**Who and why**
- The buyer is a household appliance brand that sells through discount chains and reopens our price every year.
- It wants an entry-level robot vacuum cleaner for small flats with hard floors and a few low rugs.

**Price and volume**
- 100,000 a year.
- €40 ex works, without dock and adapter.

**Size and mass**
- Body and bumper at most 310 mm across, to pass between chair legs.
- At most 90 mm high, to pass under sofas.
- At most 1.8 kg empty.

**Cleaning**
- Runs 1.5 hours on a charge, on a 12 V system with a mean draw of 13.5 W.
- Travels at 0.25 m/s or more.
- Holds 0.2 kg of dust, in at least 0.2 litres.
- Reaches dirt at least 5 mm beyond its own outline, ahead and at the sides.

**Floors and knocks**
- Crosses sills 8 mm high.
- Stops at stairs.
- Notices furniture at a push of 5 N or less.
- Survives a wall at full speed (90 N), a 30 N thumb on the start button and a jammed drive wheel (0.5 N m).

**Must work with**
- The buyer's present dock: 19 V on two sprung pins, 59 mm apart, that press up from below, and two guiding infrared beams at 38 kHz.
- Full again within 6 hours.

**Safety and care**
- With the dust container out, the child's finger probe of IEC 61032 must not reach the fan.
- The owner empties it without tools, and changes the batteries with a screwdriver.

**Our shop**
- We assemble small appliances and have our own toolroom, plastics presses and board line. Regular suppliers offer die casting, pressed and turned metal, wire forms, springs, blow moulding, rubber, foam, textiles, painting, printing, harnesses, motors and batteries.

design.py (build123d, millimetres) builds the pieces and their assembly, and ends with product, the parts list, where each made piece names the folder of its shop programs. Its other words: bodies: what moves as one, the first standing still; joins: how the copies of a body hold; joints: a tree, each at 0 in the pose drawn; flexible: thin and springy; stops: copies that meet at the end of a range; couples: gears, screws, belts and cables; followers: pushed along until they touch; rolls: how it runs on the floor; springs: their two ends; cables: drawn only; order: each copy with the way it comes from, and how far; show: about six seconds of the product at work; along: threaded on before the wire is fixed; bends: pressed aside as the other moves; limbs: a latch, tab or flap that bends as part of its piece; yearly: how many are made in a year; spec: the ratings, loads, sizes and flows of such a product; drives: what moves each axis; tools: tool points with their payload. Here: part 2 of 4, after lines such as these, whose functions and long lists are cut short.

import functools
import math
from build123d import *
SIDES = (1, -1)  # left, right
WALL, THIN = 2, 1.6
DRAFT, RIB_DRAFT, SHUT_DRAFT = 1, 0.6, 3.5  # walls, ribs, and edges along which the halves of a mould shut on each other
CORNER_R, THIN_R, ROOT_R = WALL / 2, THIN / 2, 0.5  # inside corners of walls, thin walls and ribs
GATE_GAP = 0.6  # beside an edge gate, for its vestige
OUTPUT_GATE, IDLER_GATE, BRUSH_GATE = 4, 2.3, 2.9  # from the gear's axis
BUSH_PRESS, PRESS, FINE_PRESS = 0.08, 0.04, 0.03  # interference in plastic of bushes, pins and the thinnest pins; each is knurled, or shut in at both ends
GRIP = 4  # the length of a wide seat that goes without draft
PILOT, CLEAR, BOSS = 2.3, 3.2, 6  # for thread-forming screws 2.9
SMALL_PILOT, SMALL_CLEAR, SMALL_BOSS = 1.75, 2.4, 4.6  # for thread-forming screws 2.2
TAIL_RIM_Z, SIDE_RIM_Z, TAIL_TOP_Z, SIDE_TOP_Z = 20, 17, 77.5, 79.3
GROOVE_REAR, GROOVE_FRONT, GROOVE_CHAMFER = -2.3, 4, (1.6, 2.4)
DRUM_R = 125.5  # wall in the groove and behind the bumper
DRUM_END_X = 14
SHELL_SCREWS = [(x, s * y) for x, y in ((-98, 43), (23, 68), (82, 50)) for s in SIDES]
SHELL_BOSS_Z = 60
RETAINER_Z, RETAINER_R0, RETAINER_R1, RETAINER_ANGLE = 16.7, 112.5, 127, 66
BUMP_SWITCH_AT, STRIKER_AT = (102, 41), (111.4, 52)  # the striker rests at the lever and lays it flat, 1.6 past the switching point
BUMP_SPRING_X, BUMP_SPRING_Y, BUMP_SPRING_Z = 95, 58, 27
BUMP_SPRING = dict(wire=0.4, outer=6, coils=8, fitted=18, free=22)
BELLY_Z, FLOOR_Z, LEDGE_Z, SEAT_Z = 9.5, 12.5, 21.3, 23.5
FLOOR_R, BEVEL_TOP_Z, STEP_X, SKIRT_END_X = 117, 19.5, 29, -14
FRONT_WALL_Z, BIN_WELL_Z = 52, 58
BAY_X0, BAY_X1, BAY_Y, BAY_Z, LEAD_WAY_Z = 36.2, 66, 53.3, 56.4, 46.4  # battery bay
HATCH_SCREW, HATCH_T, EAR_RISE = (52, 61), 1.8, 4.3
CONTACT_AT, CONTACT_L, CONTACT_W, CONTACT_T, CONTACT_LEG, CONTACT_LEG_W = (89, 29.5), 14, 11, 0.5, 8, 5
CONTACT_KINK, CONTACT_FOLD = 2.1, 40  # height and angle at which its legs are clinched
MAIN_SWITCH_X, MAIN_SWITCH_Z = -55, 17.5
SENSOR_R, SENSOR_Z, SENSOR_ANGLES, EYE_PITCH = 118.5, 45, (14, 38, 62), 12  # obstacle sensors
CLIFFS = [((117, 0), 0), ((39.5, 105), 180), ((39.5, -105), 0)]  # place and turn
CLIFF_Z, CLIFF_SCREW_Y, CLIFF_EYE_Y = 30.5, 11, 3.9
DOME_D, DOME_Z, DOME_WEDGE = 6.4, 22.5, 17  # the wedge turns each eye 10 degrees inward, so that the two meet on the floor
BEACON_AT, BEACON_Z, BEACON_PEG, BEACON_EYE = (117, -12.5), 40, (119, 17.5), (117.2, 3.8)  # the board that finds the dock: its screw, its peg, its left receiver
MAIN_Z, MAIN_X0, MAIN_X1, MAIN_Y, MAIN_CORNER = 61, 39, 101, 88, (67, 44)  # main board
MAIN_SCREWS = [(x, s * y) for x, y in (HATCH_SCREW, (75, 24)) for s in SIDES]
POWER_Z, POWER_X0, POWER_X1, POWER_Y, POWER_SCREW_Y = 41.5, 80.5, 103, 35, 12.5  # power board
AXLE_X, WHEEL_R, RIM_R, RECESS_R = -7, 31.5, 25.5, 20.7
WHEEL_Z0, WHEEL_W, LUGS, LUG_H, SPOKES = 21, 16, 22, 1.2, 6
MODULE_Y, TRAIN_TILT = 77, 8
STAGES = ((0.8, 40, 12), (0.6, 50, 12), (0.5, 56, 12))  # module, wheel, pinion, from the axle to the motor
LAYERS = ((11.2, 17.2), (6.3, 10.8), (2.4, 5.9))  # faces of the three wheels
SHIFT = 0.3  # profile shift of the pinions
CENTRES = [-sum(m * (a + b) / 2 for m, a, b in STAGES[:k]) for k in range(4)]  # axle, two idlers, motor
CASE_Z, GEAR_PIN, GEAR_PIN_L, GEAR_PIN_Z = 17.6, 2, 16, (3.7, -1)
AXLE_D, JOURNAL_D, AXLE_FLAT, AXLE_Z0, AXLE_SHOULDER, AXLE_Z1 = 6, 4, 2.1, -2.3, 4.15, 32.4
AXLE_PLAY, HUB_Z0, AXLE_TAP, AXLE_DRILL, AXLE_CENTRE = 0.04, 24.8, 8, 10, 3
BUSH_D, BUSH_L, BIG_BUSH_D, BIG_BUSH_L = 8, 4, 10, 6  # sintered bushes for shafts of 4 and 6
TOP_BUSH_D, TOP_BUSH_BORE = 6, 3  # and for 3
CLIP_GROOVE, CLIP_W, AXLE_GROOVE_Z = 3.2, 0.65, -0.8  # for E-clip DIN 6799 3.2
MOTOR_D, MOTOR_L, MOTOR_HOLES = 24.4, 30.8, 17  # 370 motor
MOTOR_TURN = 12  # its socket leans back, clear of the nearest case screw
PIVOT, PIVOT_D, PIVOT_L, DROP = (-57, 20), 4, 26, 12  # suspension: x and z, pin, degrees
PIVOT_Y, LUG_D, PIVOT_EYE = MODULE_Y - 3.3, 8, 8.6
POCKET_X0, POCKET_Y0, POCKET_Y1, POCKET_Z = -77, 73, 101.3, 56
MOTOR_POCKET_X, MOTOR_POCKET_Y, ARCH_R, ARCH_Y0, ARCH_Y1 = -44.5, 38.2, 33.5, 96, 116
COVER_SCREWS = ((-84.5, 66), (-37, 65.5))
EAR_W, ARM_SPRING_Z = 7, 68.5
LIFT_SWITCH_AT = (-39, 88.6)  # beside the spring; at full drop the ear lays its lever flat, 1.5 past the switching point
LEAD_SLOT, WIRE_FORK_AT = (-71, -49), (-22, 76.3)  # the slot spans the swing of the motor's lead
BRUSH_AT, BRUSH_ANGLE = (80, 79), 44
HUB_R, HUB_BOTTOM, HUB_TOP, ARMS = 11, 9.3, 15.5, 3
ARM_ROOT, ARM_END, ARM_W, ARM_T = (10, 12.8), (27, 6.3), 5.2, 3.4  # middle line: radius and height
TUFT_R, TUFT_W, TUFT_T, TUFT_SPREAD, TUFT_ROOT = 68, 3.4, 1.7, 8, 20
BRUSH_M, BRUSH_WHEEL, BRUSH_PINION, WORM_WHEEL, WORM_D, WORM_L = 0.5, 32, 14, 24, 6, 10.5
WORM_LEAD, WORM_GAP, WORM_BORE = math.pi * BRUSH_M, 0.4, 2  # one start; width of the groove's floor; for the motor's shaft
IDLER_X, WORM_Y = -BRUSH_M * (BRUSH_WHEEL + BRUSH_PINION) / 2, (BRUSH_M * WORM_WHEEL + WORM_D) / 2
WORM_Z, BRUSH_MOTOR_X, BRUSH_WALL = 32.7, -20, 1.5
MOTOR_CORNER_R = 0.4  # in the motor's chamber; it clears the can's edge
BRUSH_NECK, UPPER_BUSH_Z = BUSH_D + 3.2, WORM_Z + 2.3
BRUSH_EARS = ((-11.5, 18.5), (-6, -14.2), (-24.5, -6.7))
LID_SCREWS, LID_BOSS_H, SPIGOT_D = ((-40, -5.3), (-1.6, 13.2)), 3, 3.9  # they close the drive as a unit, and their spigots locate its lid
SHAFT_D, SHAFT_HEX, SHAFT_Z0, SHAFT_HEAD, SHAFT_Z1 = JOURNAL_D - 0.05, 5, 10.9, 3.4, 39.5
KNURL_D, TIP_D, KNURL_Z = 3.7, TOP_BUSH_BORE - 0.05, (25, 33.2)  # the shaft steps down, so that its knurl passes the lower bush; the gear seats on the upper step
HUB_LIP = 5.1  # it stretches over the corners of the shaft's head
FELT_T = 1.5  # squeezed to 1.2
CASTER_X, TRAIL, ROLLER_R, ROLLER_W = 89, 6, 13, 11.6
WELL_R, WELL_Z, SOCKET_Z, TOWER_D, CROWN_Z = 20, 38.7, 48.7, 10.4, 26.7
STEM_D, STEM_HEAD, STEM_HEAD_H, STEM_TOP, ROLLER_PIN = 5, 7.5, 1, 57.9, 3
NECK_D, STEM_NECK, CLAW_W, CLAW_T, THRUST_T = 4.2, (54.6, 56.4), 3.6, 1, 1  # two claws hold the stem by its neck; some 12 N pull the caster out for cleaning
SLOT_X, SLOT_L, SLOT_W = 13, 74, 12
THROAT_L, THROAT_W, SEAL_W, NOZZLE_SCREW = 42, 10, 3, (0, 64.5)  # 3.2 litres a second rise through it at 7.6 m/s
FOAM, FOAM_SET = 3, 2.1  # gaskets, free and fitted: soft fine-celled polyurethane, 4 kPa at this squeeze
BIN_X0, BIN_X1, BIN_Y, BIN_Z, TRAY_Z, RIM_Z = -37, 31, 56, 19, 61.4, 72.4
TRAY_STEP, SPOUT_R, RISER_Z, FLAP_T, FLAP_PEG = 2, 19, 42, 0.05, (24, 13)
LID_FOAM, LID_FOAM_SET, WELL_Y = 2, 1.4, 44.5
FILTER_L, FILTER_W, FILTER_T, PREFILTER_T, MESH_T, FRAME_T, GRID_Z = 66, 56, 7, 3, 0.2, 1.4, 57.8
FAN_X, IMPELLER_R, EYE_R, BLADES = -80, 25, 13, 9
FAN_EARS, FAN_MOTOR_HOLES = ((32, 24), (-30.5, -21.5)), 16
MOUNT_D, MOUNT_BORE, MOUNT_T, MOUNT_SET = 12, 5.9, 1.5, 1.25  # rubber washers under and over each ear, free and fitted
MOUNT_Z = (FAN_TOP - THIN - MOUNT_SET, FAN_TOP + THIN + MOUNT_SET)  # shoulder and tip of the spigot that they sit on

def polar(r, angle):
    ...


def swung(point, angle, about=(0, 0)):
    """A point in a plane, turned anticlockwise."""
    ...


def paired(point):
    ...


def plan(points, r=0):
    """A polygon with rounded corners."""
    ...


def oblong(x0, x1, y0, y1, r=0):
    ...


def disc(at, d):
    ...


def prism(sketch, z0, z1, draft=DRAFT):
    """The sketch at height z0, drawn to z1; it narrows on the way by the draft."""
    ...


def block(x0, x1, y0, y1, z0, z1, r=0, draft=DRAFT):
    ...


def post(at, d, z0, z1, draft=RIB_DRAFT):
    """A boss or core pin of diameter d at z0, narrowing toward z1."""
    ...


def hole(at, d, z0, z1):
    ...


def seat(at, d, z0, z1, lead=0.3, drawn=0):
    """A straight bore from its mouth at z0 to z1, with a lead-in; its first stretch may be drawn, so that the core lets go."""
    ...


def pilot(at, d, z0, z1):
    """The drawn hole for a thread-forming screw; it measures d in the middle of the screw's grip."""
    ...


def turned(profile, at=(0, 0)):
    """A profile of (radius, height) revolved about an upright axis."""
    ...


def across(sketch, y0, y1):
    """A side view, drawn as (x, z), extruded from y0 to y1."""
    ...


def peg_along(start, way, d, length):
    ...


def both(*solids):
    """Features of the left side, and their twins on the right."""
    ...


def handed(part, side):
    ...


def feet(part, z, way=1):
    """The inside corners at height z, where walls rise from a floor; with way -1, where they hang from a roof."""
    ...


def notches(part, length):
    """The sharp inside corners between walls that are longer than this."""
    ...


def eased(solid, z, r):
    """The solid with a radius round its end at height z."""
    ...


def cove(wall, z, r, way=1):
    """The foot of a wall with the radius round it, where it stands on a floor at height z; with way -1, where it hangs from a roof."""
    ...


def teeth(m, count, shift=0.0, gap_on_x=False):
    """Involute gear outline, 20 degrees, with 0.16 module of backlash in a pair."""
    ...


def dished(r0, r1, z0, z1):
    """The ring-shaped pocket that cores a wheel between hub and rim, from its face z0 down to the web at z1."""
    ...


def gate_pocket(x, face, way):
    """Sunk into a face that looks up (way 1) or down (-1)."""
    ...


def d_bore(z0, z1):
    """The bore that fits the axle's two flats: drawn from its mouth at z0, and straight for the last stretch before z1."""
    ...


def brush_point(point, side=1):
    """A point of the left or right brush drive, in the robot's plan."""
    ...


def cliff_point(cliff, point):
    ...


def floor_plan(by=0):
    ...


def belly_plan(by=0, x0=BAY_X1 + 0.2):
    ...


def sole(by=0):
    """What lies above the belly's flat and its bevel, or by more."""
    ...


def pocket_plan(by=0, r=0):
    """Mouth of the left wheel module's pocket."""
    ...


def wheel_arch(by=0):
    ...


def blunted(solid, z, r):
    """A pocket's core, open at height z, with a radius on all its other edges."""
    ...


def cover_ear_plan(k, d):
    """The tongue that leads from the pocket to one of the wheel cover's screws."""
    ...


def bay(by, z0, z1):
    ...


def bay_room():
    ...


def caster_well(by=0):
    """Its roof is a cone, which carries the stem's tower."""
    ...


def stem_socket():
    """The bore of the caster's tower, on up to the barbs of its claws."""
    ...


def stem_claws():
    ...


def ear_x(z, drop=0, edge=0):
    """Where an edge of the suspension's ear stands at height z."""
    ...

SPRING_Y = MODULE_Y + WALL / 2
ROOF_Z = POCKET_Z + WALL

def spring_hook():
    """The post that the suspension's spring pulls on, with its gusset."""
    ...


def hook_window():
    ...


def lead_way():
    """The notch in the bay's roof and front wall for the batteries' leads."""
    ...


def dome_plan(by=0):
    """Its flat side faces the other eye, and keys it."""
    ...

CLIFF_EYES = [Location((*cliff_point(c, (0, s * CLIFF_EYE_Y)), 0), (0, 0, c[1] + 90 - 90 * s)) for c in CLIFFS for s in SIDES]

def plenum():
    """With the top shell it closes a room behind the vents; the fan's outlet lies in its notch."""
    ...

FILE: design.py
def make_chassis():
    """Dish, belly and ledge, with the pockets, wells and bosses of all that it carries. Only the bevelled underside shows."""
    floor, cover_z, nozzle_z = FLOOR_Z + WALL, FLOOR_Z + EAR_RISE, NOZZLE_Z + EAR_RISE
    dish = [(0, FLOOR_Z), (FLOOR_R, FLOOR_Z), (DRUM_R - 0.1, BEVEL_TOP_Z), (DRUM_R + 0.03, LEDGE_Z)]
    within = turned([(0, floor - 0.5), (FLOOR_R, floor - 0.5), (DRUM_R - 1, BEVEL_TOP_Z + 0.5), (DRUM_R - 1, LEDGE_Z + 1), (131.1, LEDGE_Z + 1), (131.1, 80), (0, 80)])
    sensors = [(a * s, polar(SENSOR_R, a * s)) for a in SENSOR_ANGLES for s in SIDES]
    fan_ears = [(FAN_X + x, y) for x, y in FAN_EARS]
    power_screws = paired((CASTER_X, POWER_SCREW_Y))
    drive_ears = [brush_point(p, s) for p in BRUSH_EARS for s in SIDES]
    cliff_screws = [cliff_point(c, (0, CLIFF_SCREW_Y)) for c in CLIFFS]
    with BuildPart() as chassis:
        # the three levels of the underside
        add(turned([*dish, (0, LEDGE_Z)]) & prism(floor_plan(), LEDGE_Z, FLOOR_Z, 2))
        add(turned([(0, LEDGE_Z), dish[-1], (DRUM_R, SEAT_Z), (0, SEAT_Z)]))
        add(hole((0, 0), 2 * 131.3, LEDGE_Z, SEAT_Z) & block(-140, GROOVE_REAR - 0.2, -140, 140, 0, 30, draft=0))
        add(cove(prism(floor_plan(), LEDGE_Z, FLOOR_Z, 2), LEDGE_Z, CORNER_R, -1) & hole((0, 0), 2 * DRUM_R - 3, LEDGE_Z, FLOOR_Z) & block(STEP_X - 1, 140, -140, 140, LEDGE_Z, FLOOR_Z, draft=0))
        add(prism(belly_plan(), LEDGE_Z, BELLY_Z, 5))
        add(across(plan([(BAY_X0 - 5.5, FLOOR_Z + 0.3), (BAY_X0 - 1.8, BELLY_Z), (BAY_X0, BELLY_Z), (BAY_X0, FLOOR_Z + 0.3)]), -BAY_Y, BAY_Y))  # bevel at the belly's rear
        trough = turned([(0, floor), (FLOOR_R - 0.7, floor), (DRUM_R - 2.3, BEVEL_TOP_Z + 0.8), (DRUM_R - 2.2, SEAT_Z), (0, SEAT_Z)])
        trough = blunted(trough, SEAT_Z, CORNER_R)
        trough -= both(block(SKIRT_END_X - WALL, STEP_X + 3, ARCH_Y1, 130, FLOOR_Z, SIDE_RIM_Z + WALL))
        add([trough & prism(floor_plan(-WALL), SEAT_Z, floor, 2), prism(belly_plan(-WALL), SEAT_Z, BELLY_Z + WALL, 4) & sole(WALL)], mode=Mode.SUBTRACT)
        fillet(feet(chassis.part, LEDGE_Z, -1).filter_by(lambda e: not 0 < e.center().X < BAY_X1), CORNER_R)
        # front wall, notched for the sensors' eyes, the strikers and the springs
        wall = turned([(DRUM_R - 2.2, SEAT_Z), (DRUM_R, SEAT_Z), (DRUM_R - 0.3, FRONT_WALL_Z), (DRUM_R - 1.9, FRONT_WALL_Z)])
        wall += cove(wall, SEAT_Z, CORNER_R) & hole((0, 0), 2 * DRUM_R - 2, SEAT_Z, FRONT_WALL_Z) & block(STEP_X, 140, -140, 140, SEAT_Z, FRONT_WALL_Z)
        wall &= block(DRUM_END_X, 140, -140, 140, SEAT_Z, FRONT_WALL_Z, draft=SHUT_DRAFT)
        eyes = [block(120, 130, y - 2.4, y + 2.4, FRONT_WALL_Z, SENSOR_Z + 1, draft=2).rotate(Axis.Z, a) for a, _ in sensors for y in (EYE_PITCH / 2, -EYE_PITCH / 2)]
        eyes += both(block(120, 130, BEACON_EYE[1] - 1.3, BEACON_EYE[1] + 8, FRONT_WALL_Z, BEACON_Z + 2.5, draft=DRAFT))  # the wall between these two gives the dock's bearing
        add(wall.cut(*eyes, *both(block(90, 130, STRIKER_AT[1] - 4.5, BUMP_SPRING_Y + 6, FRONT_WALL_Z, SEAT_Z))))
        # housings: wheel pockets, battery bay, caster well, the main switch's recess
        housing = prism(pocket_plan(WALL), FLOOR_Z, ROOF_Z).fuse(wheel_arch(WALL), *(prism(cover_ear_plan(k, 14), FLOOR_Z, cover_z + WALL) for k in (0, 1)))
        over_floor = prism(floor_plan(-1.5), floor, SEAT_Z, 0)
        add(both(*((housing + (cove(housing, floor, CORNER_R) & over_floor)) & within).solids()))
        add(both(block(AXLE_X - ARCH_R - WALL + 0.3, SKIRT_END_X + 3, ARCH_Y1 - 12, ARCH_Y1 + WALL, BEVEL_TOP_Z, FLOOR_Z, 2)))  # skirt beside the wheel's rear half
        add([bay(WALL + 0.1, LEDGE_Z, BAY_Z + WALL), bay(WALL + 0.1, LEDGE_Z, BELLY_Z)])
        add(cove(bay(WALL + 0.1, LEDGE_Z, BELLY_Z), LEDGE_Z, CORNER_R, -1).cut(prism(belly_plan(-1), LEDGE_Z, BELLY_Z, 5), prism(floor_plan(-1), LEDGE_Z, BELLY_Z, 2)))
        add(plenum() & within)
        add([caster_well(WALL), post((CASTER_X, 0), TOWER_D, WELL_Z + WALL, SOCKET_Z), stem_claws()])
        add(block(BAY_X1 + 1, CASTER_X - TOWER_D / 2 + 1, -0.8, 0.8, LEAD_WAY_Z, BELLY_Z + 1, draft=-RIB_DRAFT))  # ties the caster's tower to the battery bay
        add(block(MAIN_SWITCH_X - 9.5, MAIN_SWITCH_X + 9.5, -12, 12, floor, MAIN_SWITCH_Z + THIN, 4, 5))
        # screw wells and bosses
        add([post(at, 9.8, SHELL_BOSS_Z + 1.5, LEDGE_Z + 1 if at[0] > STEP_X else floor - 1, -RIB_DRAFT) for at in SHELL_SCREWS])
        add([post(at, BOSS + 0.4, MAIN_Z, BELLY_Z + 1, -RIB_DRAFT) for at in MAIN_SCREWS[2:]])
        add([boss for at in fan_ears for boss in (post(at, 9, MOUNT_Z[0], floor - 1, -RIB_DRAFT), post(at, MOUNT_BORE, *MOUNT_Z))])
        x, y = HATCH_SCREW
        add(both(post(HATCH_SCREW, BOSS, MAIN_Z, LEDGE_Z + 1, -RIB_DRAFT), post(HATCH_SCREW, BOSS + 0.6, LEDGE_Z + 1, BELLY_Z + EAR_RISE),
                 block(x - 0.9, x + 0.9, BAY_Y, y - 2, LEDGE_Z + 1, BAY_Z, draft=RIB_DRAFT)))
        add([post(at, BOSS, SENSOR_Z, SEAT_Z, -RIB_DRAFT) for _, at in sensors])
        add([block(SENSOR_R + 2, DRUM_R - 0.8, -0.8, 0.8, SEAT_Z, SENSOR_Z, draft=RIB_DRAFT).rotate(Axis.Z, a) for a, _ in sensors])
        short = [(at, SEAT_Z, CLIFF_Z) for at in cliff_screws] + [(at, SEAT_Z, WORM_Z - BRUSH_WALL) for at in drive_ears] + [(at, WELL_Z - 6, POWER_Z) for at in power_screws]
        add([post(at, BOSS, top, foot - 1, -RIB_DRAFT) for at, foot, top in short])
        add(both(*(post(at, BOSS, cover_z + 10, cover_z + 1, -RIB_DRAFT) for at in COVER_SCREWS), post(NOZZLE_SCREW, BOSS, nozzle_z + 10, floor, -RIB_DRAFT),
                 post(NOZZLE_SCREW, 14, floor - 0.5, nozzle_z + WALL)))
        # black holders of the cliff sensors, with a well for each eye; post and rib of the beacon board
        r = DOME_D / 2 + 1.3
        add([block(x - r, x + r, y - CLIFF_EYE_Y - r, y + CLIFF_EYE_Y + r, CLIFF_Z, SEAT_Z, r - 0.1, -RIB_DRAFT) for (x, y), _ in CLIFFS])
        x, y = BEACON_PEG
        add([post(BEACON_AT, BOSS, BEACON_Z, SEAT_Z, -RIB_DRAFT), block(x - 5, DRUM_R - 2, y - 1, y + 1, BEACON_Z, SEAT_Z, draft=-RIB_DRAFT), post(BEACON_PEG, 1.9, BEACON_Z, BEACON_Z + 2.2, 3)])
        # the bin's well, which keeps the wires out of its way, and the ribs that carry and locate it
        x, y = BIN_X0 - 0.2, BIN_Y + 0.3
        well = block(x - 1.9, BAY_X0 - 0.8, -y - 1.9, y + 1.9, floor - 0.5, BIN_WELL_Z, 7.9, RIB_DRAFT).cut(block(x, BAY_X0 - 3, -y, y, floor - 0.5, BIN_WELL_Z, 6, -RIB_DRAFT))
        add(well + (cove(well, floor, CORNER_R) & over_floor))
        add(both(block(BIN_X0 + 4, BIN_X1 - 4, 44, 45.4, floor, BIN_Z, draft=RIB_DRAFT)))
        add(both(block(BIN_X1 + 0.2, BAY_X0 - 1.4, 40, 41.9, floor, BIN_WELL_Z - 2, draft=RIB_DRAFT)))
        # pegs of the four microswitches, channels of the bumper's springs, hooks of the suspension's springs, forks for the wheels' leads
        for (x, y), z in ((BUMP_SWITCH_AT, SEAT_Z), (LIFT_SWITCH_AT, ROOF_Z)):
            add(both(*(turned([(0, z), (0.95, z), (0.95, z + 2.9), (0.7, z + 4.5), (0, z + 4.5)], (x, y + s * SWITCH_PITCH / 2)) for s in SIDES)))
        x, y, r = BUMP_SPRING_X, BUMP_SPRING_Y, BUMP_SPRING["outer"] / 2 + 0.5
        add(both(prism(plan([(x - THIN, y - r - THIN), (x + 9, y - r - THIN), (x + 9, y - r), (x, y - r), (x, y + r), (x + 9, y + r), (x + 9, y + r + THIN), (x - THIN, y + r + THIN)]),
                       SEAT_Z, BUMP_SPRING_Z + 4, RIB_DRAFT)))
        add(both(spring_hook()))
        add(both(*(post((WIRE_FORK_AT[0], WIRE_FORK_AT[1] + s * 3.5), 2, ROOF_Z, ROOF_Z + 6) for s in SIDES)))
        # pockets, all open below
        add(both(blunted(prism(pocket_plan(), FLOOR_Z, POCKET_Z), FLOOR_Z, CORNER_R), blunted(wheel_arch().solid(), 10, CORNER_R), *(prism(cover_ear_plan(k, 10), FLOOR_Z, cover_z) for k in (0, 1))), mode=Mode.SUBTRACT)
        add(both(block(SKIRT_END_X, STEP_X + 3, ARCH_Y1 - 1, 130, FLOOR_Z, SIDE_RIM_Z, draft=3)), mode=Mode.SUBTRACT)  # ahead of the skirt the wheel's face lies open
        add(both(block(AXLE_X - 1, AXLE_X + 1, MODULE_Y + 4, MODULE_Y + 15, POCKET_Z, WHEEL_R + CASE_R[0])))  # upper stop of the arm
        add(both(block(PIVOT[0] - 1.2, PIVOT[0] + 1.2, MODULE_Y + CASE_TOP + 0.7, POCKET_Y1 + 0.6, POCKET_Z, PIVOT[1] + LUG_D / 2, draft=RIB_DRAFT)))  # backs the cover's outer lug
        add([bay_room(), caster_well(), block(BAY_X1 + WALL + 0.1, 115, -44, 44, BELLY_Z, 14, draft=0).cut(sole())], mode=Mode.SUBTRACT)
        add(both(block(HATCH_SCREW[0] - 5.1, HATCH_SCREW[0] + 5.1, BAY_Y - 2, BAY_Y + 4, BELLY_Z, BELLY_Z + EAR_RISE, draft=3)), mode=Mode.SUBTRACT)
        add(block(MAIN_SWITCH_X - 7.7, MAIN_SWITCH_X + 7.7, -10.2, 10.2, FLOOR_Z, MAIN_SWITCH_Z, 2.2, 5), mode=Mode.SUBTRACT)
        add([post(at, 6.7, SHELL_BOSS_Z - WALL, BELLY_Z, -RIB_DRAFT) for at in SHELL_SCREWS], mode=Mode.SUBTRACT)
        add([post(at, 3.4, MAIN_Z - 11, BELLY_Z, -RIB_DRAFT) for at in MAIN_SCREWS[2:]], mode=Mode.SUBTRACT)
        add([post(at, 5.6, MOUNT_Z[1] - 11, BELLY_Z, -RIB_DRAFT) for at in fan_ears], mode=Mode.SUBTRACT)
        # screw holes
        pilots = [(at, MAIN_Z, MAIN_Z - 9.5) for at in MAIN_SCREWS[2:]] + [(at, MAIN_Z, MAIN_Z - 22) for at in MAIN_SCREWS[:2]]
        pilots += [(at, BELLY_Z + EAR_RISE, MAIN_Z - 24) for at in paired(HATCH_SCREW)]
        pilots += [(BEACON_AT, BEACON_Z, BEACON_Z - 8.8), (BEACON_AT, LEDGE_Z, BEACON_Z - 10.4)]  # the lower one only cores the post
        pilots += [(at, MOUNT_Z[1], MOUNT_Z[1] - 9.5) for at in fan_ears]
        pilots += [(at, top, foot - (0.8 if at in drive_ears else 2.2)) for at, foot, top in short]  # those of the boards run right through
        pilots += [(at, *ends) for _, at in sensors for ends in ((SENSOR_Z, SENSOR_Z - 11), (LEDGE_Z, SENSOR_Z - 12.5))]
        pilots += [(at, cover_z, cover_z + 8.6) for p in COVER_SCREWS for at in paired(p)] + [(at, nozzle_z, nozzle_z + 8.6) for at in paired(NOZZLE_SCREW)]
        add([pilot(at, PILOT, mouth, end) for at, mouth, end in pilots], mode=Mode.SUBTRACT)
        add([hole(at, CLEAR, SHELL_BOSS_Z - WALL, SHELL_BOSS_Z) for at in SHELL_SCREWS], mode=Mode.SUBTRACT)
        add([post(at, BOSS + 0.9, SHELL_BOSS_Z + 1.5, SHELL_BOSS_Z, 10) for at in SHELL_SCREWS], mode=Mode.SUBTRACT)
        # openings
        add(stem_socket(), mode=Mode.SUBTRACT)
        add([hole(at, BRUSH_NECK + 0.4, LEDGE_Z, SEAT_Z) for at in paired(BRUSH_AT)], mode=Mode.SUBTRACT)
        add([prism(hood_plan(WALL + 0.3), FLOOR_Z, floor, 0), *both(post(NOZZLE_SCREW, 10, FLOOR_Z, nozzle_z))], mode=Mode.SUBTRACT)
        add(block(MAIN_SWITCH_X - 4.25, MAIN_SWITCH_X + 4.25, -6.75, 6.75, MAIN_SWITCH_Z, MAIN_SWITCH_Z + THIN, draft=0), mode=Mode.SUBTRACT)
        add([eye * core for eye in CLIFF_EYES for core in (prism(dome_plan(0.05), CLIFF_Z, DOME_Z), hole((0, 0), DOME_D - 1.8, LEDGE_Z, DOME_Z))], mode=Mode.SUBTRACT)
        add([eye * block(0, DOME_D / 2 + GATE_GAP, -3, -0.2, CLIFF_Z, CLIFF_Z - 1.4) for eye in CLIFF_EYES], mode=Mode.SUBTRACT)  # clears each dome's gate
        x, y = CONTACT_AT
        for u in (x - (CONTACT_L - CONTACT_T) / 2, x + (CONTACT_L - CONTACT_T) / 2):
            add(both(block(u - 0.6, u + 0.6, y - CONTACT_LEG_W / 2 - 0.15, y + CONTACT_LEG_W / 2 + 0.15, BELLY_Z, BELLY_Z + WALL, draft=0)), mode=Mode.SUBTRACT)
        add(both(block(ear_x(ROOF_Z, 0, -1) - 0.5, ear_x(ROOF_Z, DROP, 1), SPRING_Y - 1.7, SPRING_Y + 1.7, POCKET_Z, ROOF_Z, draft=0),
                 block(*LEAD_SLOT, MOTOR_POCKET_Y + 1.5, MOTOR_POCKET_Y + 8, POCKET_Z, ROOF_Z, 2, 0), hook_window()), mode=Mode.SUBTRACT)
        add(lead_way(), mode=Mode.SUBTRACT)
        # roots of the bosses and of the long ribs
        for z in (BELLY_Z + WALL, floor, nozzle_z + WALL, cover_z + WALL, SEAT_Z):
            fillet(feet(chassis.part, z).filter_by(lambda e: e.length > (15 if e.is_closed else 25)), ROOT_R)
        fillet(notches(chassis.part, 30).filter_by(GeomType.LINE), ROOT_R)  # the long straight corners that remain
        fillet(notches(chassis.part, 120), ROOT_R)  # the foot of the plenum's wall
    return chassis.part


def ear_cup(at, z):
    """The well that sinks a cover's screw head."""
    return [post(at, 6.8, z, z + EAR_RISE - HATCH_T, 4), hole(at, CLEAR, z, z + EAR_RISE)]


def make_battery_hatch():
    x, y = HATCH_SCREW
    with BuildPart() as hatch:
        add(block(BAY_X0 + GATE_GAP, BAY_X1 - 0.3, -BAY_Y + 0.3, BAY_Y - 0.3, BELLY_Z, BELLY_Z + HATCH_T, 1.3))
        add(both(block(x - 4.7, x + 4.7, BAY_Y - 2, y, BELLY_Z, BELLY_Z + HATCH_T), post(HATCH_SCREW, 9.6, BELLY_Z, BELLY_Z + EAR_RISE, 2)))
        add(block(BAY_X1 - 7.5, BAY_X1 - 6, -BAY_Y + 2, BAY_Y - 2, BELLY_Z + HATCH_T, BELLY_Z + 8.4))  # stiffening rib, under the packs' short column
        fillet(feet(hatch.part, BELLY_Z + HATCH_T).filter_by(GeomType.LINE), ROOT_R)
        add(both(*ear_cup(HATCH_SCREW, BELLY_Z)), mode=Mode.SUBTRACT)
    return hatch.part


def make_battery_pad():
    """Foam between the packs and the bay's roof."""
    with BuildPart() as pad:
        with BuildSketch():
            RectangleRounded(12, 2 * BAY_Y - 8, 2)
        extrude(amount=2)
    return pad.part


def contact_leg(fold):
    """The free end of a contact's rear leg, as a side view; it is clinched toward the middle."""
    x = CONTACT_T - CONTACT_L / 2
    tip = CONTACT_LEG - CONTACT_T * math.radians(fold) / 2
    folded = [swung(corner, -fold, (x, CONTACT_KINK)) for corner in ((x, tip), (x - CONTACT_T, tip), (x - CONTACT_T, CONTACT_KINK))]
    return [(x - CONTACT_T, CONTACT_KINK - 0.5), (x, CONTACT_KINK - 0.5), (x, CONTACT_KINK), *folded, *([(x - CONTACT_T, CONTACT_KINK)] if fold else [])]


def make_charging_contact(fold=CONTACT_FOLD):
    """A plate under the belly, with two legs that go through it and are clinched inside.."""
    r, half = CONTACT_T, CONTACT_L / 2
    with BuildPart() as contact:
        with BuildSketch(Plane.XZ):
            add(oblong(-half, half, 0, 2 * CONTACT_LEG, r + CONTACT_T))
            add(oblong(-half + CONTACT_T, half - CONTACT_T, CONTACT_T, 2 * CONTACT_LEG, r), mode=Mode.SUBTRACT)
            add(oblong(-half, half, 0, CONTACT_KINK), mode=Mode.INTERSECT)
            add([plan([(s * x, z) for x, z in contact_leg(fold)]) for s in SIDES])
        extrude(amount=CONTACT_LEG_W / 2, both=True)
        with BuildSketch():
            RectangleRounded(CONTACT_L - 3, CONTACT_W, 1)
        extrude(amount=CONTACT_T)
    return contact.part


def make_cliff_dome():
    """Clear cup over one eye of a cliff sensor."""
    with BuildPart() as dome:
        add(prism(dome_plan(), CLIFF_Z, DOME_Z))
        pocket = prism(dome_plan(-1.05), CLIFF_Z, DOME_Z)
        add(split(pocket, Plane((0, 0, DOME_Z + 1.6), z_dir=(0, *polar(1, 90 - DOME_WEDGE))), mode=Mode.PRIVATE), mode=Mode.SUBTRACT)
    return dome.part


# ---------------------------------------------------------------- caster
def make_caster_fork():
    """Its sleeve turns on the stem.."""
    y, top, collar = ROLLER_W / 2 + 0.4, CROWN_Z + WALL, CROWN_Z + STEM_HEAD_H + 0.1
    with BuildPart() as fork:
        with BuildSketch() as side_view:
            add([plan([(-TRAIL - 4.6, top), (-TRAIL - 3.8, ROLLER_R), (-TRAIL + 2.6, ROLLER_R - 2.8), (6.4, CROWN_Z - 2), (6.5, top)]), disc((-TRAIL, ROLLER_R), 7.64)])
        add(across(side_view.sketch, -12, 12) & block(-20, 20, -y - 2.2, y + 2.2, top, 0, draft=RIB_DRAFT))
        add(block(-20, 20, -y, y, CROWN_Z, 0, draft=-RIB_DRAFT), mode=Mode.SUBTRACT)
        add(post((0, 0), 11, top, WELL_Z - THRUST_T, 8))
        add([hole((0, 0), STEM_HEAD + 0.3, CROWN_Z, collar), seat((0, 0), STEM_D + 0.12, collar, WELL_Z, drawn=WELL_Z - THRUST_T - collar - GRIP)], mode=Mode.SUBTRACT)
        add(peg_along((-TRAIL, -12, ROLLER_R), (0, 1, 0), ROLLER_PIN, 24), mode=Mode.SUBTRACT)
    return fork.part


def make_caster_roller():
    w = ROLLER_W / 2
    with BuildPart() as roller:
        with BuildSketch(Plane.XZ):
            with BuildLine():
                TangentArc((ROLLER_R, 0), (ROLLER_R - 1, w), tangent=(0, 1))
                TangentArc((ROLLER_R, 0), (ROLLER_R - 1, -w), tangent=(0, -1))
                Polyline((ROLLER_R - 1, w), (0, w), (0, -w), (ROLLER_R - 1, -w))
            make_face()
        revolve(axis=Axis.Z)
        add([dished(3.1, ROLLER_R - 2.3, s * w, s) for s in SIDES] + [hole((0, 0), ROLLER_PIN + 0.15, -w, w)], mode=Mode.SUBTRACT)
    return roller.part


def stem_profile():
    """As headed, before the neck is rolled."""
    r, neck = STEM_D / 2, CROWN_Z + STEM_HEAD_H
    return [(0, CROWN_Z), (STEM_HEAD / 2 - 0.3, CROWN_Z), (STEM_HEAD / 2, CROWN_Z + 0.3), (STEM_HEAD / 2, neck), (r + 0.2, neck), (r, neck + 0.2),
            (r, STEM_TOP - 0.9), (r - 0.5, STEM_TOP), (0, STEM_TOP)]


def make_caster_stem():
    """Stands in the chassis's tower."""
    with BuildPart() as stem:
        add(turned(stem_profile()))
        add(turned([(NECK_D / 2, STEM_NECK[0]), (STEM_D, STEM_NECK[0]), (STEM_D, STEM_NECK[1]), (NECK_D / 2, STEM_NECK[1])]), mode=Mode.SUBTRACT)
    return stem.part


# ---------------------------------------------------------------- wheel modules but for the wheel
# Drawn for the right side: origin on the axle, x along the gear train, y up, z outward.
CHAMBER_R = [m * (a / 2 + 1 - SHIFT) + 0.7 for m, a, _ in STAGES]
CASE_WALL = 1.7
CASE_R = [r + CASE_WALL for r in CHAMBER_R]
CASE_TOP = CASE_Z + 1.8
THRUST_Z = (LAYERS[1][0] - 0.1, LAYERS[2][0] - 0.15, LAYERS[1][1] + 0.35)  # faces under the two idlers, and over the first
AXLE_FLATS = ((AXLE_SHOULDER, CASE_Z - 0.2), (HUB_Z0, AXLE_Z1))


def in_module(x, z):
    """A point of the robot's side view in a wheel module's coordinates."""
    return swung((x - AXLE_X, z - WHEEL_R), TRAIN_TILT)


def waist(a, ra, b, rb):
    """The point at ra from a and rb from b, left of the way from a to b."""
    d = math.dist(a, b)
    angle = math.degrees(math.atan2(b[1] - a[1], b[0] - a[0]) + math.acos((ra ** 2 + d ** 2 - rb ** 2) / (2 * ra * d)))
    return a[0] + polar(ra, angle)[0], a[1] + polar(ra, angle)[1]


def web(a, ra, b, rb):
    """What lies between two circles and their outer tangents."""
    way, spread = math.degrees(math.atan2(b[1] - a[1], b[0] - a[0])), math.degrees(math.acos((ra - rb) / math.dist(a, b)))
    return plan([swung((x + r, y), way + s * spread, (x, y)) for (x, y), r, s in ((a, ra, 1), (b, rb, 1), (b, rb, -1), (a, ra, -1))])


MOTOR_SCREWS = [swung(at, MOTOR_TURN, (CENTRES[3], 0)) for at in paired((CENTRES[3], MOTOR_HOLES / 2))]
CASE_SCREWS = [*paired(waist((CENTRES[1], 0), CHAMBER_R[1] + 2.3, (0, 0), CHAMBER_R[0] + 2.3)), waist((CENTRES[3], 0), MOTOR_D / 2 + 3.4, (CENTRES[2], 0), CHAMBER_R[2] + 2.3)]


def chamber_plan(by=0):
    """The wall runs out on a tangent to each side of the pivot's eye."""
    eye, idler = in_module(*PIVOT), (CENTRES[2], 0)
    with BuildSketch() as outline:
        add([disc((x, 0), 2 * (r + by)) for x, r in zip(CENTRES, CHAMBER_R)])
        with Locations((CENTRES[3], 0)):
            SlotCenterToCenter(MOTOR_HOLES, 2 * (4 + by), rotation=90 + MOTOR_TURN)
        add(oblong(CENTRES[3], CENTRES[2], -MOTOR_HOLES / 2 - by, MOTOR_HOLES / 2 + by))
        add([web(eye, PIVOT_EYE / 2 - CASE_WALL + by, at, r + by) for at, r in ((idler, CHAMBER_R[2]), (MOTOR_SCREWS[1], 4))])
        add(disc(eye, PIVOT_EYE), mode=Mode.ADD if by else Mode.SUBTRACT)
    return outline.sketch


def case_plan():
    with BuildSketch() as outline:
        add([chamber_plan(CASE_WALL), *(disc(at, SMALL_BOSS + 1) for at in CASE_SCREWS)])
    return outline.sketch


def make_gear_case(hand=1):
    """hand -1 gives the mirrored piece of the left module."""
    with BuildPart() as case:
        add(prism(case_plan(), WALL, CASE_TOP, RIB_DRAFT))
        add(eased(prism(chamber_plan(), WALL, CASE_Z, RIB_DRAFT), CASE_Z, THIN_R), mode=Mode.SUBTRACT)
        add([post((0, 0), 13.8, CASE_TOP, CASE_Z + 6.9, DRAFT), post((CENTRES[1], 0), 4.8, CASE_TOP, CASE_TOP + 1.3, 5), post((CENTRES[2], 0), 4.4, CASE_Z, THRUST_Z[2])])
        fillet(feet(case.part, CASE_TOP) + feet(case.part, CASE_Z, -1), ROOT_R)
        add([seat((0, 0), BIG_BUSH_D - BUSH_PRESS, CASE_Z, CASE_Z + BIG_BUSH_L, drawn=3.4), hole((0, 0), AXLE_D + 0.8, CASE_Z, CASE_Z + 7)], mode=Mode.SUBTRACT)  # outer bush
        add([seat((x, 0), GEAR_PIN - FINE_PRESS, mouth, z + GEAR_PIN_L, 0.2) for x, z, mouth in zip(CENTRES[1:], GEAR_PIN_Z, (CASE_Z, THRUST_Z[2]))], mode=Mode.SUBTRACT)
        add([core for at in CASE_SCREWS for core in (pilot(at, SMALL_PILOT, WALL, WALL + 8.6), post(at, 2, CASE_TOP, WALL + 10.2))], mode=Mode.SUBTRACT)
        add(seat(in_module(*PIVOT), PIVOT_D + 0.15, WALL, CASE_TOP, drawn=CASE_TOP - WALL - GRIP), mode=Mode.SUBTRACT)
    return handed(case.part, hand)


def make_motor_plate(hand=1):
    """Lid of the gear case; it carries the motor and the ear for the spring."""
    x0, x1, top = PIVOT[0] - EAR_W / 2, PIVOT[0] + EAR_W / 2, ARM_SPRING_Z + 3.5
    with BuildPart() as plate:
        with BuildSketch():
            add([case_plan(), plan([in_module(*p) for p in ((x0, 45), (x1, 45), (x1, top), (x0, top))], 2)])
            add([disc(in_module(PIVOT[0] + 0.6, ARM_SPRING_Z), 2.2), disc(in_module(*PIVOT), PIVOT_D + 0.15), disc((CENTRES[3], 0), 6.5)], mode=Mode.SUBTRACT)
            add([disc(at, 2.7) for at in MOTOR_SCREWS] + [disc(at, SMALL_CLEAR) for at in CASE_SCREWS], mode=Mode.SUBTRACT)
        extrude(amount=WALL)
        lip = turned([(CHAMBER_R[0] - 1.3, WALL), (CHAMBER_R[0] - 0.12, WALL), (CHAMBER_R[0] - 0.3, WALL + 1.8), (CHAMBER_R[0] - 1.25, WALL + 1.8)])
        add(lip & block(-8, 30, -30, 30, 0, 9, draft=0))  # locates the case and keeps the grease in
        add([post((0, 0), 11.4, WALL, 5, DRAFT), post((CENTRES[1], 0), 4.6, WALL, THRUST_Z[0]), post((CENTRES[2], 0), 4.8, 0, -2.2, 3),
             hole((CENTRES[2], 0), 4.6, WALL, THRUST_Z[1])])
        add([seat((0, 0), BUSH_D - BUSH_PRESS, 0, BUSH_L), hole((0, 0), AXLE_D + 0.6, 0, 5)], mode=Mode.SUBTRACT)  # inner bush
        add([seat((x, 0), GEAR_PIN + 0.05, mouth, z - 0.2, 0.2) for x, z, mouth in zip(CENTRES[1:], GEAR_PIN_Z, THRUST_Z)], mode=Mode.SUBTRACT)
    return handed(plate.part, hand)


def make_wheel_cover(side=1):
    """Closes the pocket from below and carries the arm's pivot; drawn for the left side, in place."""
    x, z = PIVOT
    with BuildPart() as cover:
        with BuildSketch() as outline:
            add(pocket_plan(-0.3, CORNER_R))
            add(oblong(-100, MOTOR_POCKET_X - 0.3, MOTOR_POCKET_Y + GATE_GAP, 120), mode=Mode.INTERSECT)
            add([cover_ear_plan(k, 9.4) for k in (0, 1)])
        add(prism(outline.sketch, FLOOR_Z, BEVEL_TOP_Z + WALL, 0))
        add(turned([(0, FLOOR_Z), (FLOOR_R, FLOOR_Z), (DRUM_R - 0.1, BEVEL_TOP_Z), (DRUM_R - 0.1, BEVEL_TOP_Z + WALL),
                    (FLOOR_R, FLOOR_Z + WALL), (0, FLOOR_Z + WALL)]), mode=Mode.INTERSECT)  # carries on the chassis's bevel
        add([post(at, 9.3, FLOOR_Z + WALL, FLOOR_Z + EAR_RISE, 2) for at in COVER_SCREWS])
        with BuildSketch() as lug:
            add([disc(PIVOT, LUG_D), plan([(x - 5, FLOOR_Z + 1), (x + 5, FLOOR_Z + 1), (x + 3.96, z + 0.55), (x - 3.96, z + 0.55)])])
        for y0, y1 in ((PIVOT_Y - 1.3, MODULE_Y - 0.2), (MODULE_Y + CASE_TOP + 0.2, PIVOT_Y + PIVOT_L)):
            add(across(lug.sketch, y0 - 1, y1 + 1) & block(-100, 0, y0, y1, FLOOR_Z + 1, 30, draft=RIB_DRAFT))
        add(block(POCKET_X0 + 3, MOTOR_POCKET_X - 3, 68, 69.4, FLOOR_Z + WALL, FLOOR_Z + 7))
        add([c for at in COVER_SCREWS for c in ear_cup(at, FLOOR_Z)], mode=Mode.SUBTRACT)
        add(peg_along((x, PIVOT_Y, z), (0, 1, 0), PIVOT_D - PRESS, PIVOT_L + 1), mode=Mode.SUBTRACT)  # blind; the pocket's wall keeps the pin in
    return handed(cover.part, side)


def make_output_gear():
    (m, count, _), (z0, z1) = STAGES[0], LAYERS[0]
    with BuildPart() as gear:
        add([prism(teeth(m, count, -SHIFT), z0, z1, 0), post((0, 0), 9.4, z0, 5.3), hole((0, 0), 9.4, z1, CASE_Z - 0.2)])
        add([dished(4.9, m * count / 2 - 3.4, z0, z0 + 2), dished(4.9, m * count / 2 - 3.4, z1, z1 - 2), *d_bore(0, CASE_Z - 0.2)], mode=Mode.SUBTRACT)
        add(gate_pocket(OUTPUT_GATE, CASE_Z - 0.2, 1), mode=Mode.SUBTRACT)
    return gear.part


def make_idler(k):
    """Compound gear: the wheel of stage k and the pinion of the stage after it."""
    (m, count, _), (z0, z1), (next_m, _, pinion) = STAGES[k], LAYERS[k], STAGES[k - 1]
    with BuildPart() as gear:
        add([prism(teeth(m, count, -SHIFT), z0, z1, 0), prism(teeth(next_m, pinion, SHIFT, True), z1, LAYERS[k - 1][1] + 0.2, 0)])
        add([dished(2.6, m * (count / 2 - 4.5), z0, z1 - 1.8), seat((0, 0), GEAR_PIN + 0.1, z0, CASE_Z, 0.2), gate_pocket(IDLER_GATE, z0, -1)], mode=Mode.SUBTRACT)
    return gear.part


def make_motor_pinion():
    m, _, count = STAGES[2]
    with BuildPart() as pinion:
        add(prism(teeth(m, count, SHIFT, True), WALL + 0.1, 7, 0))
        add(seat((0, 0), 2, WALL + 0.1, 7, 0.2), mode=Mode.SUBTRACT)
    return pinion.part


def make_axle():
    r, j, g = (AXLE_D - AXLE_PLAY) / 2, (JOURNAL_D - AXLE_PLAY) / 2, AXLE_GROOVE_Z
    with BuildPart() as axle:
        add(turned([(0, AXLE_Z0), (j - 0.3, AXLE_Z0), (j, AXLE_Z0 + 0.3), (j, g), (CLIP_GROOVE / 2, g), (CLIP_GROOVE / 2, g + CLIP_W), (j, g + CLIP_W), (j, AXLE_SHOULDER),
                    (r - 0.3, AXLE_SHOULDER), (r, AXLE_SHOULDER + 0.3), (r, AXLE_Z1 - 0.3), (r - 0.3, AXLE_Z1), (0, AXLE_Z1)]))
        add([block(s * AXLE_FLAT, s * 5, -5, 5, z0, z1, draft=0) for z0, z1 in AXLE_FLATS for s in SIDES], mode=Mode.SUBTRACT)  # pairs of flats for gear and wheel
        add(turned([(0, AXLE_Z1), (AXLE_CENTRE / 2, AXLE_Z1), (1.25, AXLE_Z1 - 0.45), (1.25, AXLE_Z1 - AXLE_TAP), (1.025, AXLE_Z1 - AXLE_TAP),
                    (1.025, AXLE_Z1 - AXLE_DRILL + 0.6), (0, AXLE_Z1 - AXLE_DRILL)]), mode=Mode.SUBTRACT)  # M2.5
    return axle.part


WHEEL_Z1, WHEEL_MID, WEB_Z = WHEEL_Z0 + WHEEL_W, WHEEL_Z0 + WHEEL_W / 2, AXLE_Z1 + 1.8

def rim_form():
    """The hub's outside: a ridge and twelve notches in it hold the tyre."""
    with BuildPart() as rim:
        add(turned([(0, WHEEL_Z0), (RIM_R, WHEEL_Z0), (RIM_R + 0.15, WHEEL_MID - 1), (RIM_R + 1.3, WHEEL_MID - 1), (RIM_R + 1.3, WHEEL_MID + 1),
                    (RIM_R + 0.15, WHEEL_MID + 1), (RIM_R, WHEEL_Z1), (0, WHEEL_Z1)]))
        with PolarLocations(RIM_R + 1.4, 12):
            add(block(-1, 1, -2, 2, WHEEL_MID - 1, WHEEL_MID + 1, draft=0), mode=Mode.SUBTRACT)
    return rim.part


def make_wheel_hub():
    with BuildPart() as hub:
        add(rim_form())
        add(turned([(4.9, WHEEL_Z0), (RIM_R - 1.8, WHEEL_Z0), (RIM_R - 2, WHEEL_Z1 - 1.8), (RECESS_R + 1.4, WHEEL_Z1 - 1.8), (RECESS_R + 1.3, AXLE_Z1), (5.05, AXLE_Z1), (4.95, HUB_Z0), (0, HUB_Z0), (0, WHEEL_Z0)]), mode=Mode.SUBTRACT)
        add(post((0, 0), 2 * RECESS_R, WHEEL_Z1, WEB_Z, 8), mode=Mode.SUBTRACT)
        spoke = prism(plan([(5, -0.9), (RECESS_R + 0.5, -0.9), (RECESS_R + 0.5, 0.9), (5, 0.9)]), WEB_Z, WHEEL_Z1 - 0.8, 5)
        with PolarLocations(0, SPOKES):
            add([spoke.rotate(Axis((RECESS_R - 6, 0, 0), (0, 0, 1)), s * 38) & block(RECESS_R - 6.6, 30, -30, 30, 0, 50, draft=0) for s in SIDES])  # forked spokes in relief
            add(block(4.5, RECESS_R - 5.5, -1.1, 1.1, WEB_Z, WHEEL_Z1 - 0.8, draft=5))
        add(turned([(3.6, WEB_Z), (5.4, WEB_Z), (5.2, WHEEL_Z1 - 0.5), (3.8, WHEEL_Z1 - 0.5)]))
        add([*d_bore(HUB_Z0, AXLE_Z1), hole((0, 0), 2.7, AXLE_Z1, WEB_Z)], mode=Mode.SUBTRACT)
    return hub.part


def make_tyre():
    """Two staggered rows of shallow lugs."""
    with BuildPart() as tyre:
        add(turned([(RIM_R - 1, WHEEL_Z0), (WHEEL_R - 0.9, WHEEL_Z0), (WHEEL_R - 0.12, WHEEL_Z0 + 0.8), (WHEEL_R, WHEEL_MID), (WHEEL_R - 0.12, WHEEL_Z1 - 0.8), (WHEEL_R - 0.9, WHEEL_Z1), (RIM_R - 1, WHEEL_Z1)]))
        for edge, start in ((WHEEL_Z0, 0), (WHEEL_Z1, 180 / LUGS)):
            with PolarLocations(WHEEL_R, LUGS, start):
                add(prism(plan([(-LUG_H, -1.2), (1, -2), (1, 2), (-LUG_H, 1.2)]), edge, WHEEL_MID + math.copysign(0.5, edge - WHEEL_MID)), mode=Mode.SUBTRACT)
        add(rim_form(), mode=Mode.SUBTRACT)
    return tyre.part


# ---------------------------------------------------------------- side brushes
# Drawn for the left side: origin on the brush's axis, the motor toward -x, true heights.
BRUSH_FLOOR, BRUSH_ROOF = SEAT_Z + BRUSH_WALL, 2 * WORM_Z - SEAT_Z - BRUSH_WALL
BRUSH_MOTOR_END, BRUSH_TEETH = BRUSH_MOTOR_X - 25, (BRUSH_FLOOR + 1.8, BRUSH_FLOOR + 5.2)


def brush_chambers(by=0):
    r = BRUSH_M * (BRUSH_WHEEL / 2 + 1) + 0.45 + by
    with BuildSketch() as gears:
        add([disc((0, 0), 2 * r), oblong(BRUSH_MOTOR_X + BRUSH_WALL - by, 0, -r, r), oblong(BRUSH_MOTOR_X + BRUSH_WALL - by, -5.5 + by, 0, WORM_Y + 4.2 + by)])
    return gears.sketch, oblong(BRUSH_MOTOR_END - 0.2 - by, BRUSH_MOTOR_X + 0.1 + by, WORM_Y - 10.2 - by, WORM_Y + 10.2 + by)


def brush_room(inner):
    """The two chambers of case or lid, the motor's saddles and the notches for its terminals."""
    notches = [block(BRUSH_MOTOR_END - 3, BRUSH_MOTOR_END + 1, y - 1.2, y + 1.2, WORM_Z, WORM_Z + math.copysign(1.6, inner - WORM_Z), draft=5) for y in (WORM_Y - 6.6, WORM_Y + 6.6)]
    chambers = [eased(prism(c, WORM_Z, inner, RIB_DRAFT), inner, r) for c, r in zip(brush_chambers(), (THIN_R, MOTOR_CORNER_R))]
    return peg_along((BRUSH_MOTOR_END - 3, WORM_Y, WORM_Z), (1, 0, 0), 6.2, 31).fuse(*notches, *chambers)


def brush_half(inner):
    """What case and lid share: the walls and the ears."""
    way = math.copysign(1, inner - WORM_Z)
    with BuildPart() as half:
        with BuildSketch() as outline:
            add(brush_chambers(BRUSH_WALL))
        add(prism(outline.sketch, WORM_Z, inner + way * BRUSH_WALL, RIB_DRAFT))
        with BuildSketch() as flange:
            add([outline.sketch, *(disc(at, 7) for at in BRUSH_EARS), *(oblong(x - 3.5, x + 3.5, y, y - math.copysign(6, y)) for x, y in BRUSH_EARS)])
        add(prism(flange.sketch, WORM_Z, WORM_Z + way * BRUSH_WALL, RIB_DRAFT))
        add(brush_room(inner), mode=Mode.SUBTRACT)
        add([hole(at, CLEAR, WORM_Z - 2, WORM_Z + 2) for at in BRUSH_EARS], mode=Mode.SUBTRACT)
    return half.part


def lid_bosses(z):
    """From the parting to z; each is joined to the wall."""
    r = SPIGOT_D / 2 + 1.05
    return [prism(disc((x, y), 2 * r) + oblong(x - r, x + r, y, y - math.copysign(r + 0.6, y)), WORM_Z, z, RIB_DRAFT) for x, y in LID_SCREWS]


def make_brush_case(side=1):
    with BuildPart() as case:
        add(brush_half(BRUSH_FLOOR))
        add([post((0, 0), BRUSH_NECK, SEAT_Z, RETAINER_Z, DRAFT), post((IDLER_X, 0), 4.4, BRUSH_FLOOR, BRUSH_FLOOR + 1.5, 3)])
        fillet(feet(case.part, BRUSH_FLOOR), ROOT_R)
        add([seat((0, 0), BUSH_D - BUSH_PRESS, RETAINER_Z, RETAINER_Z + BUSH_L), post((0, 0), SHAFT_D + 1.2, RETAINER_Z, BRUSH_FLOOR, DRAFT)], mode=Mode.SUBTRACT)
        add([seat((IDLER_X, 0), GEAR_PIN - FINE_PRESS, BRUSH_FLOOR + 1.5, SEAT_Z + 0.9, 0.2)], mode=Mode.SUBTRACT)
        add([*lid_bosses(SEAT_Z + 0.5), *(post(at, SPIGOT_D, WORM_Z, WORM_Z + 1, 5) for at in LID_SCREWS)])
        add([pilot(at, SMALL_PILOT, WORM_Z + 1, BRUSH_FLOOR + 0.4) for at in LID_SCREWS], mode=Mode.SUBTRACT)
    return handed(case.part, side)


def make_brush_lid(side=1):
    with BuildPart() as lid:
        add(brush_half(BRUSH_ROOF))
        add([post((0, 0), TOP_BUSH_D + 3.2, BRUSH_ROOF, UPPER_BUSH_Z), post((IDLER_X, 0), 4.6, BRUSH_ROOF, WORM_Z + 2.1)])
        fillet(feet(lid.part, BRUSH_ROOF, -1), ROOT_R)
        add([seat((0, 0), TOP_BUSH_D - 0.75 * BUSH_PRESS, UPPER_BUSH_Z, UPPER_BUSH_Z + BUSH_L, drawn=1.4), post((0, 0), TIP_D + 1.4, UPPER_BUSH_Z, BRUSH_ROOF)], mode=Mode.SUBTRACT)
        add([seat((IDLER_X, 0), GEAR_PIN + 0.05, WORM_Z + 2.1, BRUSH_ROOF + 0.2, 0.2, 2.4)], mode=Mode.SUBTRACT)
        add(lid_bosses(WORM_Z + LID_BOSS_H))
        add([core for at in LID_SCREWS for core in (post(at, SPIGOT_D + 0.1, WORM_Z, WORM_Z + 1.1, 5), hole(at, SMALL_CLEAR, WORM_Z, WORM_Z + LID_BOSS_H))], mode=Mode.SUBTRACT)
    return handed(lid.part, side)


def make_brush_gear():
    z0, z1 = BRUSH_TEETH
    with BuildPart() as gear:
        add([prism(teeth(BRUSH_M, BRUSH_WHEEL), z0, z1, 0), hole((0, 0), 7, BRUSH_FLOOR + 0.15, z0), post((0, 0), 7.2, z1, WORM_Z + 2.1)])
        step, r = KNURL_Z[1], TIP_D / 2
        add([seat((0, 0), KNURL_D - PRESS, BRUSH_FLOOR + 0.15, step - 0.4), gate_pocket(BRUSH_GATE, WORM_Z + 2.1, 1)], mode=Mode.SUBTRACT)
        add(turned([(0, step - 0.4), ((KNURL_D - PRESS) / 2, step - 0.4), ((KNURL_D - PRESS) / 2, step - 0.38), (r + 0.04, step - 0.04), (r + 0.04, WORM_Z + 3), (0, WORM_Z + 3)]), mode=Mode.SUBTRACT)
    return gear.part


def make_worm_wheel():
    with BuildPart() as gear:
        add([prism(teeth(BRUSH_M, BRUSH_PINION, 0, True), BRUSH_FLOOR + 1.65, WORM_Z - 1.75, 0), prism(teeth(BRUSH_M, WORM_WHEEL), WORM_Z - 1.75, WORM_Z + 1.75, 0)])
        add([seat((0, 0), GEAR_PIN + 0.1, BRUSH_FLOOR + 1.65, WORM_Z + 2, 0.2), dished(2.6, 4.3, WORM_Z + 1.75, WORM_Z - 0.2), gate_pocket(IDLER_GATE, WORM_Z + 1.75, 1)], mode=Mode.SUBTRACT)
    return gear.part


def make_worm():
    """Right-handed, one start; at z = 0 the groove lies on +x."""
    root, tip = WORM_D / 2 - 1.25 * BRUSH_M, WORM_D / 2 + BRUSH_M
    wide = WORM_GAP / 2 + (tip + 0.1 - root) * math.tan(math.radians(20))
    section = Plane.XZ * plan([(root, -WORM_GAP / 2), (tip + 0.1, -wide), (tip + 0.1, wide), (root, WORM_GAP / 2)]).faces()[0]
    groove = Solid.sweep(section, Edge.make_helix(WORM_LEAD, WORM_LEAD, root), is_frenet=True)
    with BuildPart() as worm:
        add(hole((0, 0), 2 * tip, 0, WORM_L).rotate(Axis.Z, 45))
        for k in range(-1, math.ceil(WORM_L / WORM_LEAD) + 1):
            add(groove.moved(Location((0, 0, k * WORM_LEAD))), mode=Mode.SUBTRACT)
        add(seat((0, 0), WORM_BORE, WORM_L, 0, 0.2), mode=Mode.SUBTRACT)
    return worm.part


def brush_shaft_profile():
    """Head, lower journal, knurl for the gear, upper journal."""
    r, k, t, neck, (z0, z1) = SHAFT_D / 2, KNURL_D / 2, TIP_D / 2, SHAFT_Z0 + SHAFT_HEAD, KNURL_Z
    return [(0, SHAFT_Z0), (2.3, SHAFT_Z0), (3, SHAFT_Z0 + 0.7), (3, neck), (r + 0.2, neck), (r, neck + 0.2), (r, z0 - 0.2), (k, z0), (k, z1 - 0.4), (t, z1),
            (t, SHAFT_Z1 - 0.3), (t - 0.3, SHAFT_Z1), (0, SHAFT_Z1)]


def make_brush_shaft():
    """Its hexagon head clicks into the brush."""
    with BuildPart() as shaft:
        with BuildSketch(Plane.XY.offset(SHAFT_Z0)):
            RegularPolygon(SHAFT_HEX / 2, 6, major_radius=False)
        extrude(amount=SHAFT_Z1 - SHAFT_Z0)
        add(turned(brush_shaft_profile()), mode=Mode.INTERSECT)
    return shaft.part


def make_felt_washer():
    with BuildPart() as washer:
        with BuildSketch():
            Circle(5.1)
            Circle(SHAFT_D / 2 + 0.05, mode=Mode.SUBTRACT)
        extrude(amount=FELT_T)
    return washer.part


def arm_line(r):
    """Height of the middle of a brush's arm."""
    return ARM_ROOT[1] + (r - ARM_ROOT[0]) * (ARM_END[1] - ARM_ROOT[1]) / (ARM_END[0] - ARM_ROOT[0])


def arm_section(r0, r1, t0, t1):
    return plan([(r0, arm_line(r0) - t0 / 2), (r1, arm_line(r1) - t1 / 2), (r1, arm_line(r1) + t1 / 2), (r0, arm_line(r0) + t0 / 2)])


def tuft_root(r1=ARM_END[0]):
    return across(arm_section(TUFT_ROOT, r1, TUFT_T, TUFT_T), -TUFT_W / 2, TUFT_W / 2)


def make_brush_hub():
    neck, rim = SHAFT_Z0 + SHAFT_HEAD, arm_line(HUB_R)
    with BuildPart() as socket:
        with BuildSketch(Plane.XY.offset(SHAFT_Z0 - 0.1)):
            RegularPolygon(SHAFT_HEX / 2 + 0.02, 6, major_radius=False)
        extrude(amount=SHAFT_HEAD + 1)
        add(turned([(0, HUB_BOTTOM), (3, HUB_BOTTOM), (3, neck - 0.1), (HUB_LIP / 2, neck + 0.45), (0, neck + 0.45)]), mode=Mode.INTERSECT)
    with BuildPart() as hub:
        add(turned([(0, HUB_BOTTOM), (HUB_R - 2.6, HUB_BOTTOM), (HUB_R - 0.7, HUB_BOTTOM + 1), (HUB_R, rim), (HUB_R - 0.3, HUB_TOP), (0, HUB_TOP)]))
        sleeve = TUFT_ROOT - 1.5
        web = across(arm_section(HUB_R - 2, sleeve + 0.5, ARM_T + 0.8, ARM_T - 1), -5, 5) & prism(plan([(HUB_R - 3, -4.2), (sleeve + 1, -2), (sleeve + 1, 2), (HUB_R - 3, 4.2)]), 0, 20, 0)
        with PolarLocations(0, ARMS):
            add([web, across(arm_section(sleeve, ARM_END[0], ARM_T, ARM_T), -ARM_W / 2, ARM_W / 2)])
            add(tuft_root(), mode=Mode.SUBTRACT)
        add(dished(5.2, HUB_R - 2.4, HUB_TOP, HUB_BOTTOM + 2.2), mode=Mode.SUBTRACT)
        add([socket.part, seat((0, 0), HUB_LIP, HUB_TOP, neck + 0.4, 0.45)], mode=Mode.SUBTRACT)  # its lip is ramped both ways
    return hub.part


def make_bristle_tuft():
    """Drawn as it lies on the floor, fanned out in five strands."""
    r = ARM_END[0] + 3
    with BuildSketch() as side_view:
        with BuildLine():
            for lift, tip in ((-TUFT_T / 2, 0.1), (TUFT_T / 2, 1.5)):
                Line((TUFT_ROOT, arm_line(TUFT_ROOT) + lift), (r, arm_line(r) + lift))
                Bezier((r, arm_line(r) + lift), (r + 13, arm_line(r + 13) + lift + 0.9), (TUFT_R, tip))
            Line((TUFT_ROOT, arm_line(TUFT_ROOT) - TUFT_T / 2), (TUFT_ROOT, arm_line(TUFT_ROOT) + TUFT_T / 2))
            Line((TUFT_R, 0.1), (TUFT_R, 1.5))
        make_face()
    w, s = TUFT_W / 2, TUFT_SPREAD / 2
    with BuildPart() as tuft:
        add(across(side_view.sketch, -s - 1, s + 1))
        add(prism(plan([(TUFT_ROOT - 1, -w), (r, -w), (TUFT_R + 1, -s), (TUFT_R + 1, s), (r, w), (TUFT_ROOT - 1, w)]), -1, 20, 0), mode=Mode.INTERSECT)
        add([prism(plan([(r + 6, k * w * 1.2), (TUFT_R + 1, k * s - 0.4), (TUFT_R + 1, k * s + 0.4)]), -1, 20, 0) for k in (-0.6, -0.2, 0.2, 0.6)], mode=Mode.SUBTRACT)
    return tuft.part


# ---------------------------------------------------------------- nozzle, bin and fan, all
TRAY_X = (BIN_X0 + BIN_X1) / 2
BIN_LID_Z = RIM_Z + LID_FOAM_SET
BIN_LID_TOP = BIN_LID_Z + THIN
TRAY_FLOOR = TRAY_Z + THIN
FRAME_Z = TRAY_FLOOR + LID_FOAM_SET
FILTER_Z = GRID_Z + FRAME_T + PREFILTER_T
LATCH = Location((FAN_X - SPOUT_R - WALL, 0, 0), (0, 0, 180))  # on the rim at the spout's tip, x outward
HINGE_R = BIN_LID_TOP - RIM_Z
HINGE_X = BIN_X1 + TRAY_STEP + WALL + HINGE_R + 0.25
NOZZLE_Z, NECK_Z = FLOOR_Z - HATCH_T, BIN_Z - FOAM_SET
HOOD_Z = NECK_Z - HATCH_T


def throat_plan(by=0):
    return oblong(SLOT_X - THROAT_W / 2 - by, SLOT_X + THROAT_W / 2 + by, -THROAT_L / 2 - by, THROAT_L / 2 + by, 2 + by)


def tray_plan(by):
    """The bin's upper tray, with the spout that reaches back over the fan."""
    r = SPOUT_R + by - TRAY_STEP
    with BuildSketch() as outline:
        add([frame_plan(by), oblong(FAN_X, BIN_X0 + 4, -r, r), disc((FAN_X, 0), 2 * r)])
    return outline.sketch


def frame_plan(by=0):
    return oblong(BIN_X0 - by, BIN_X1 + by, -BIN_Y - by, BIN_Y + by, 6 + by)


def chamber(by, z0, z1):
    return prism(frame_plan(by), z0, z1)


def hood_plan(by=0):
    return oblong(SLOT_X - SLOT_W / 2 - by, SLOT_X + SLOT_W / 2 + by, -SLOT_L / 2 - by, SLOT_L / 2 + by, 1 + by)
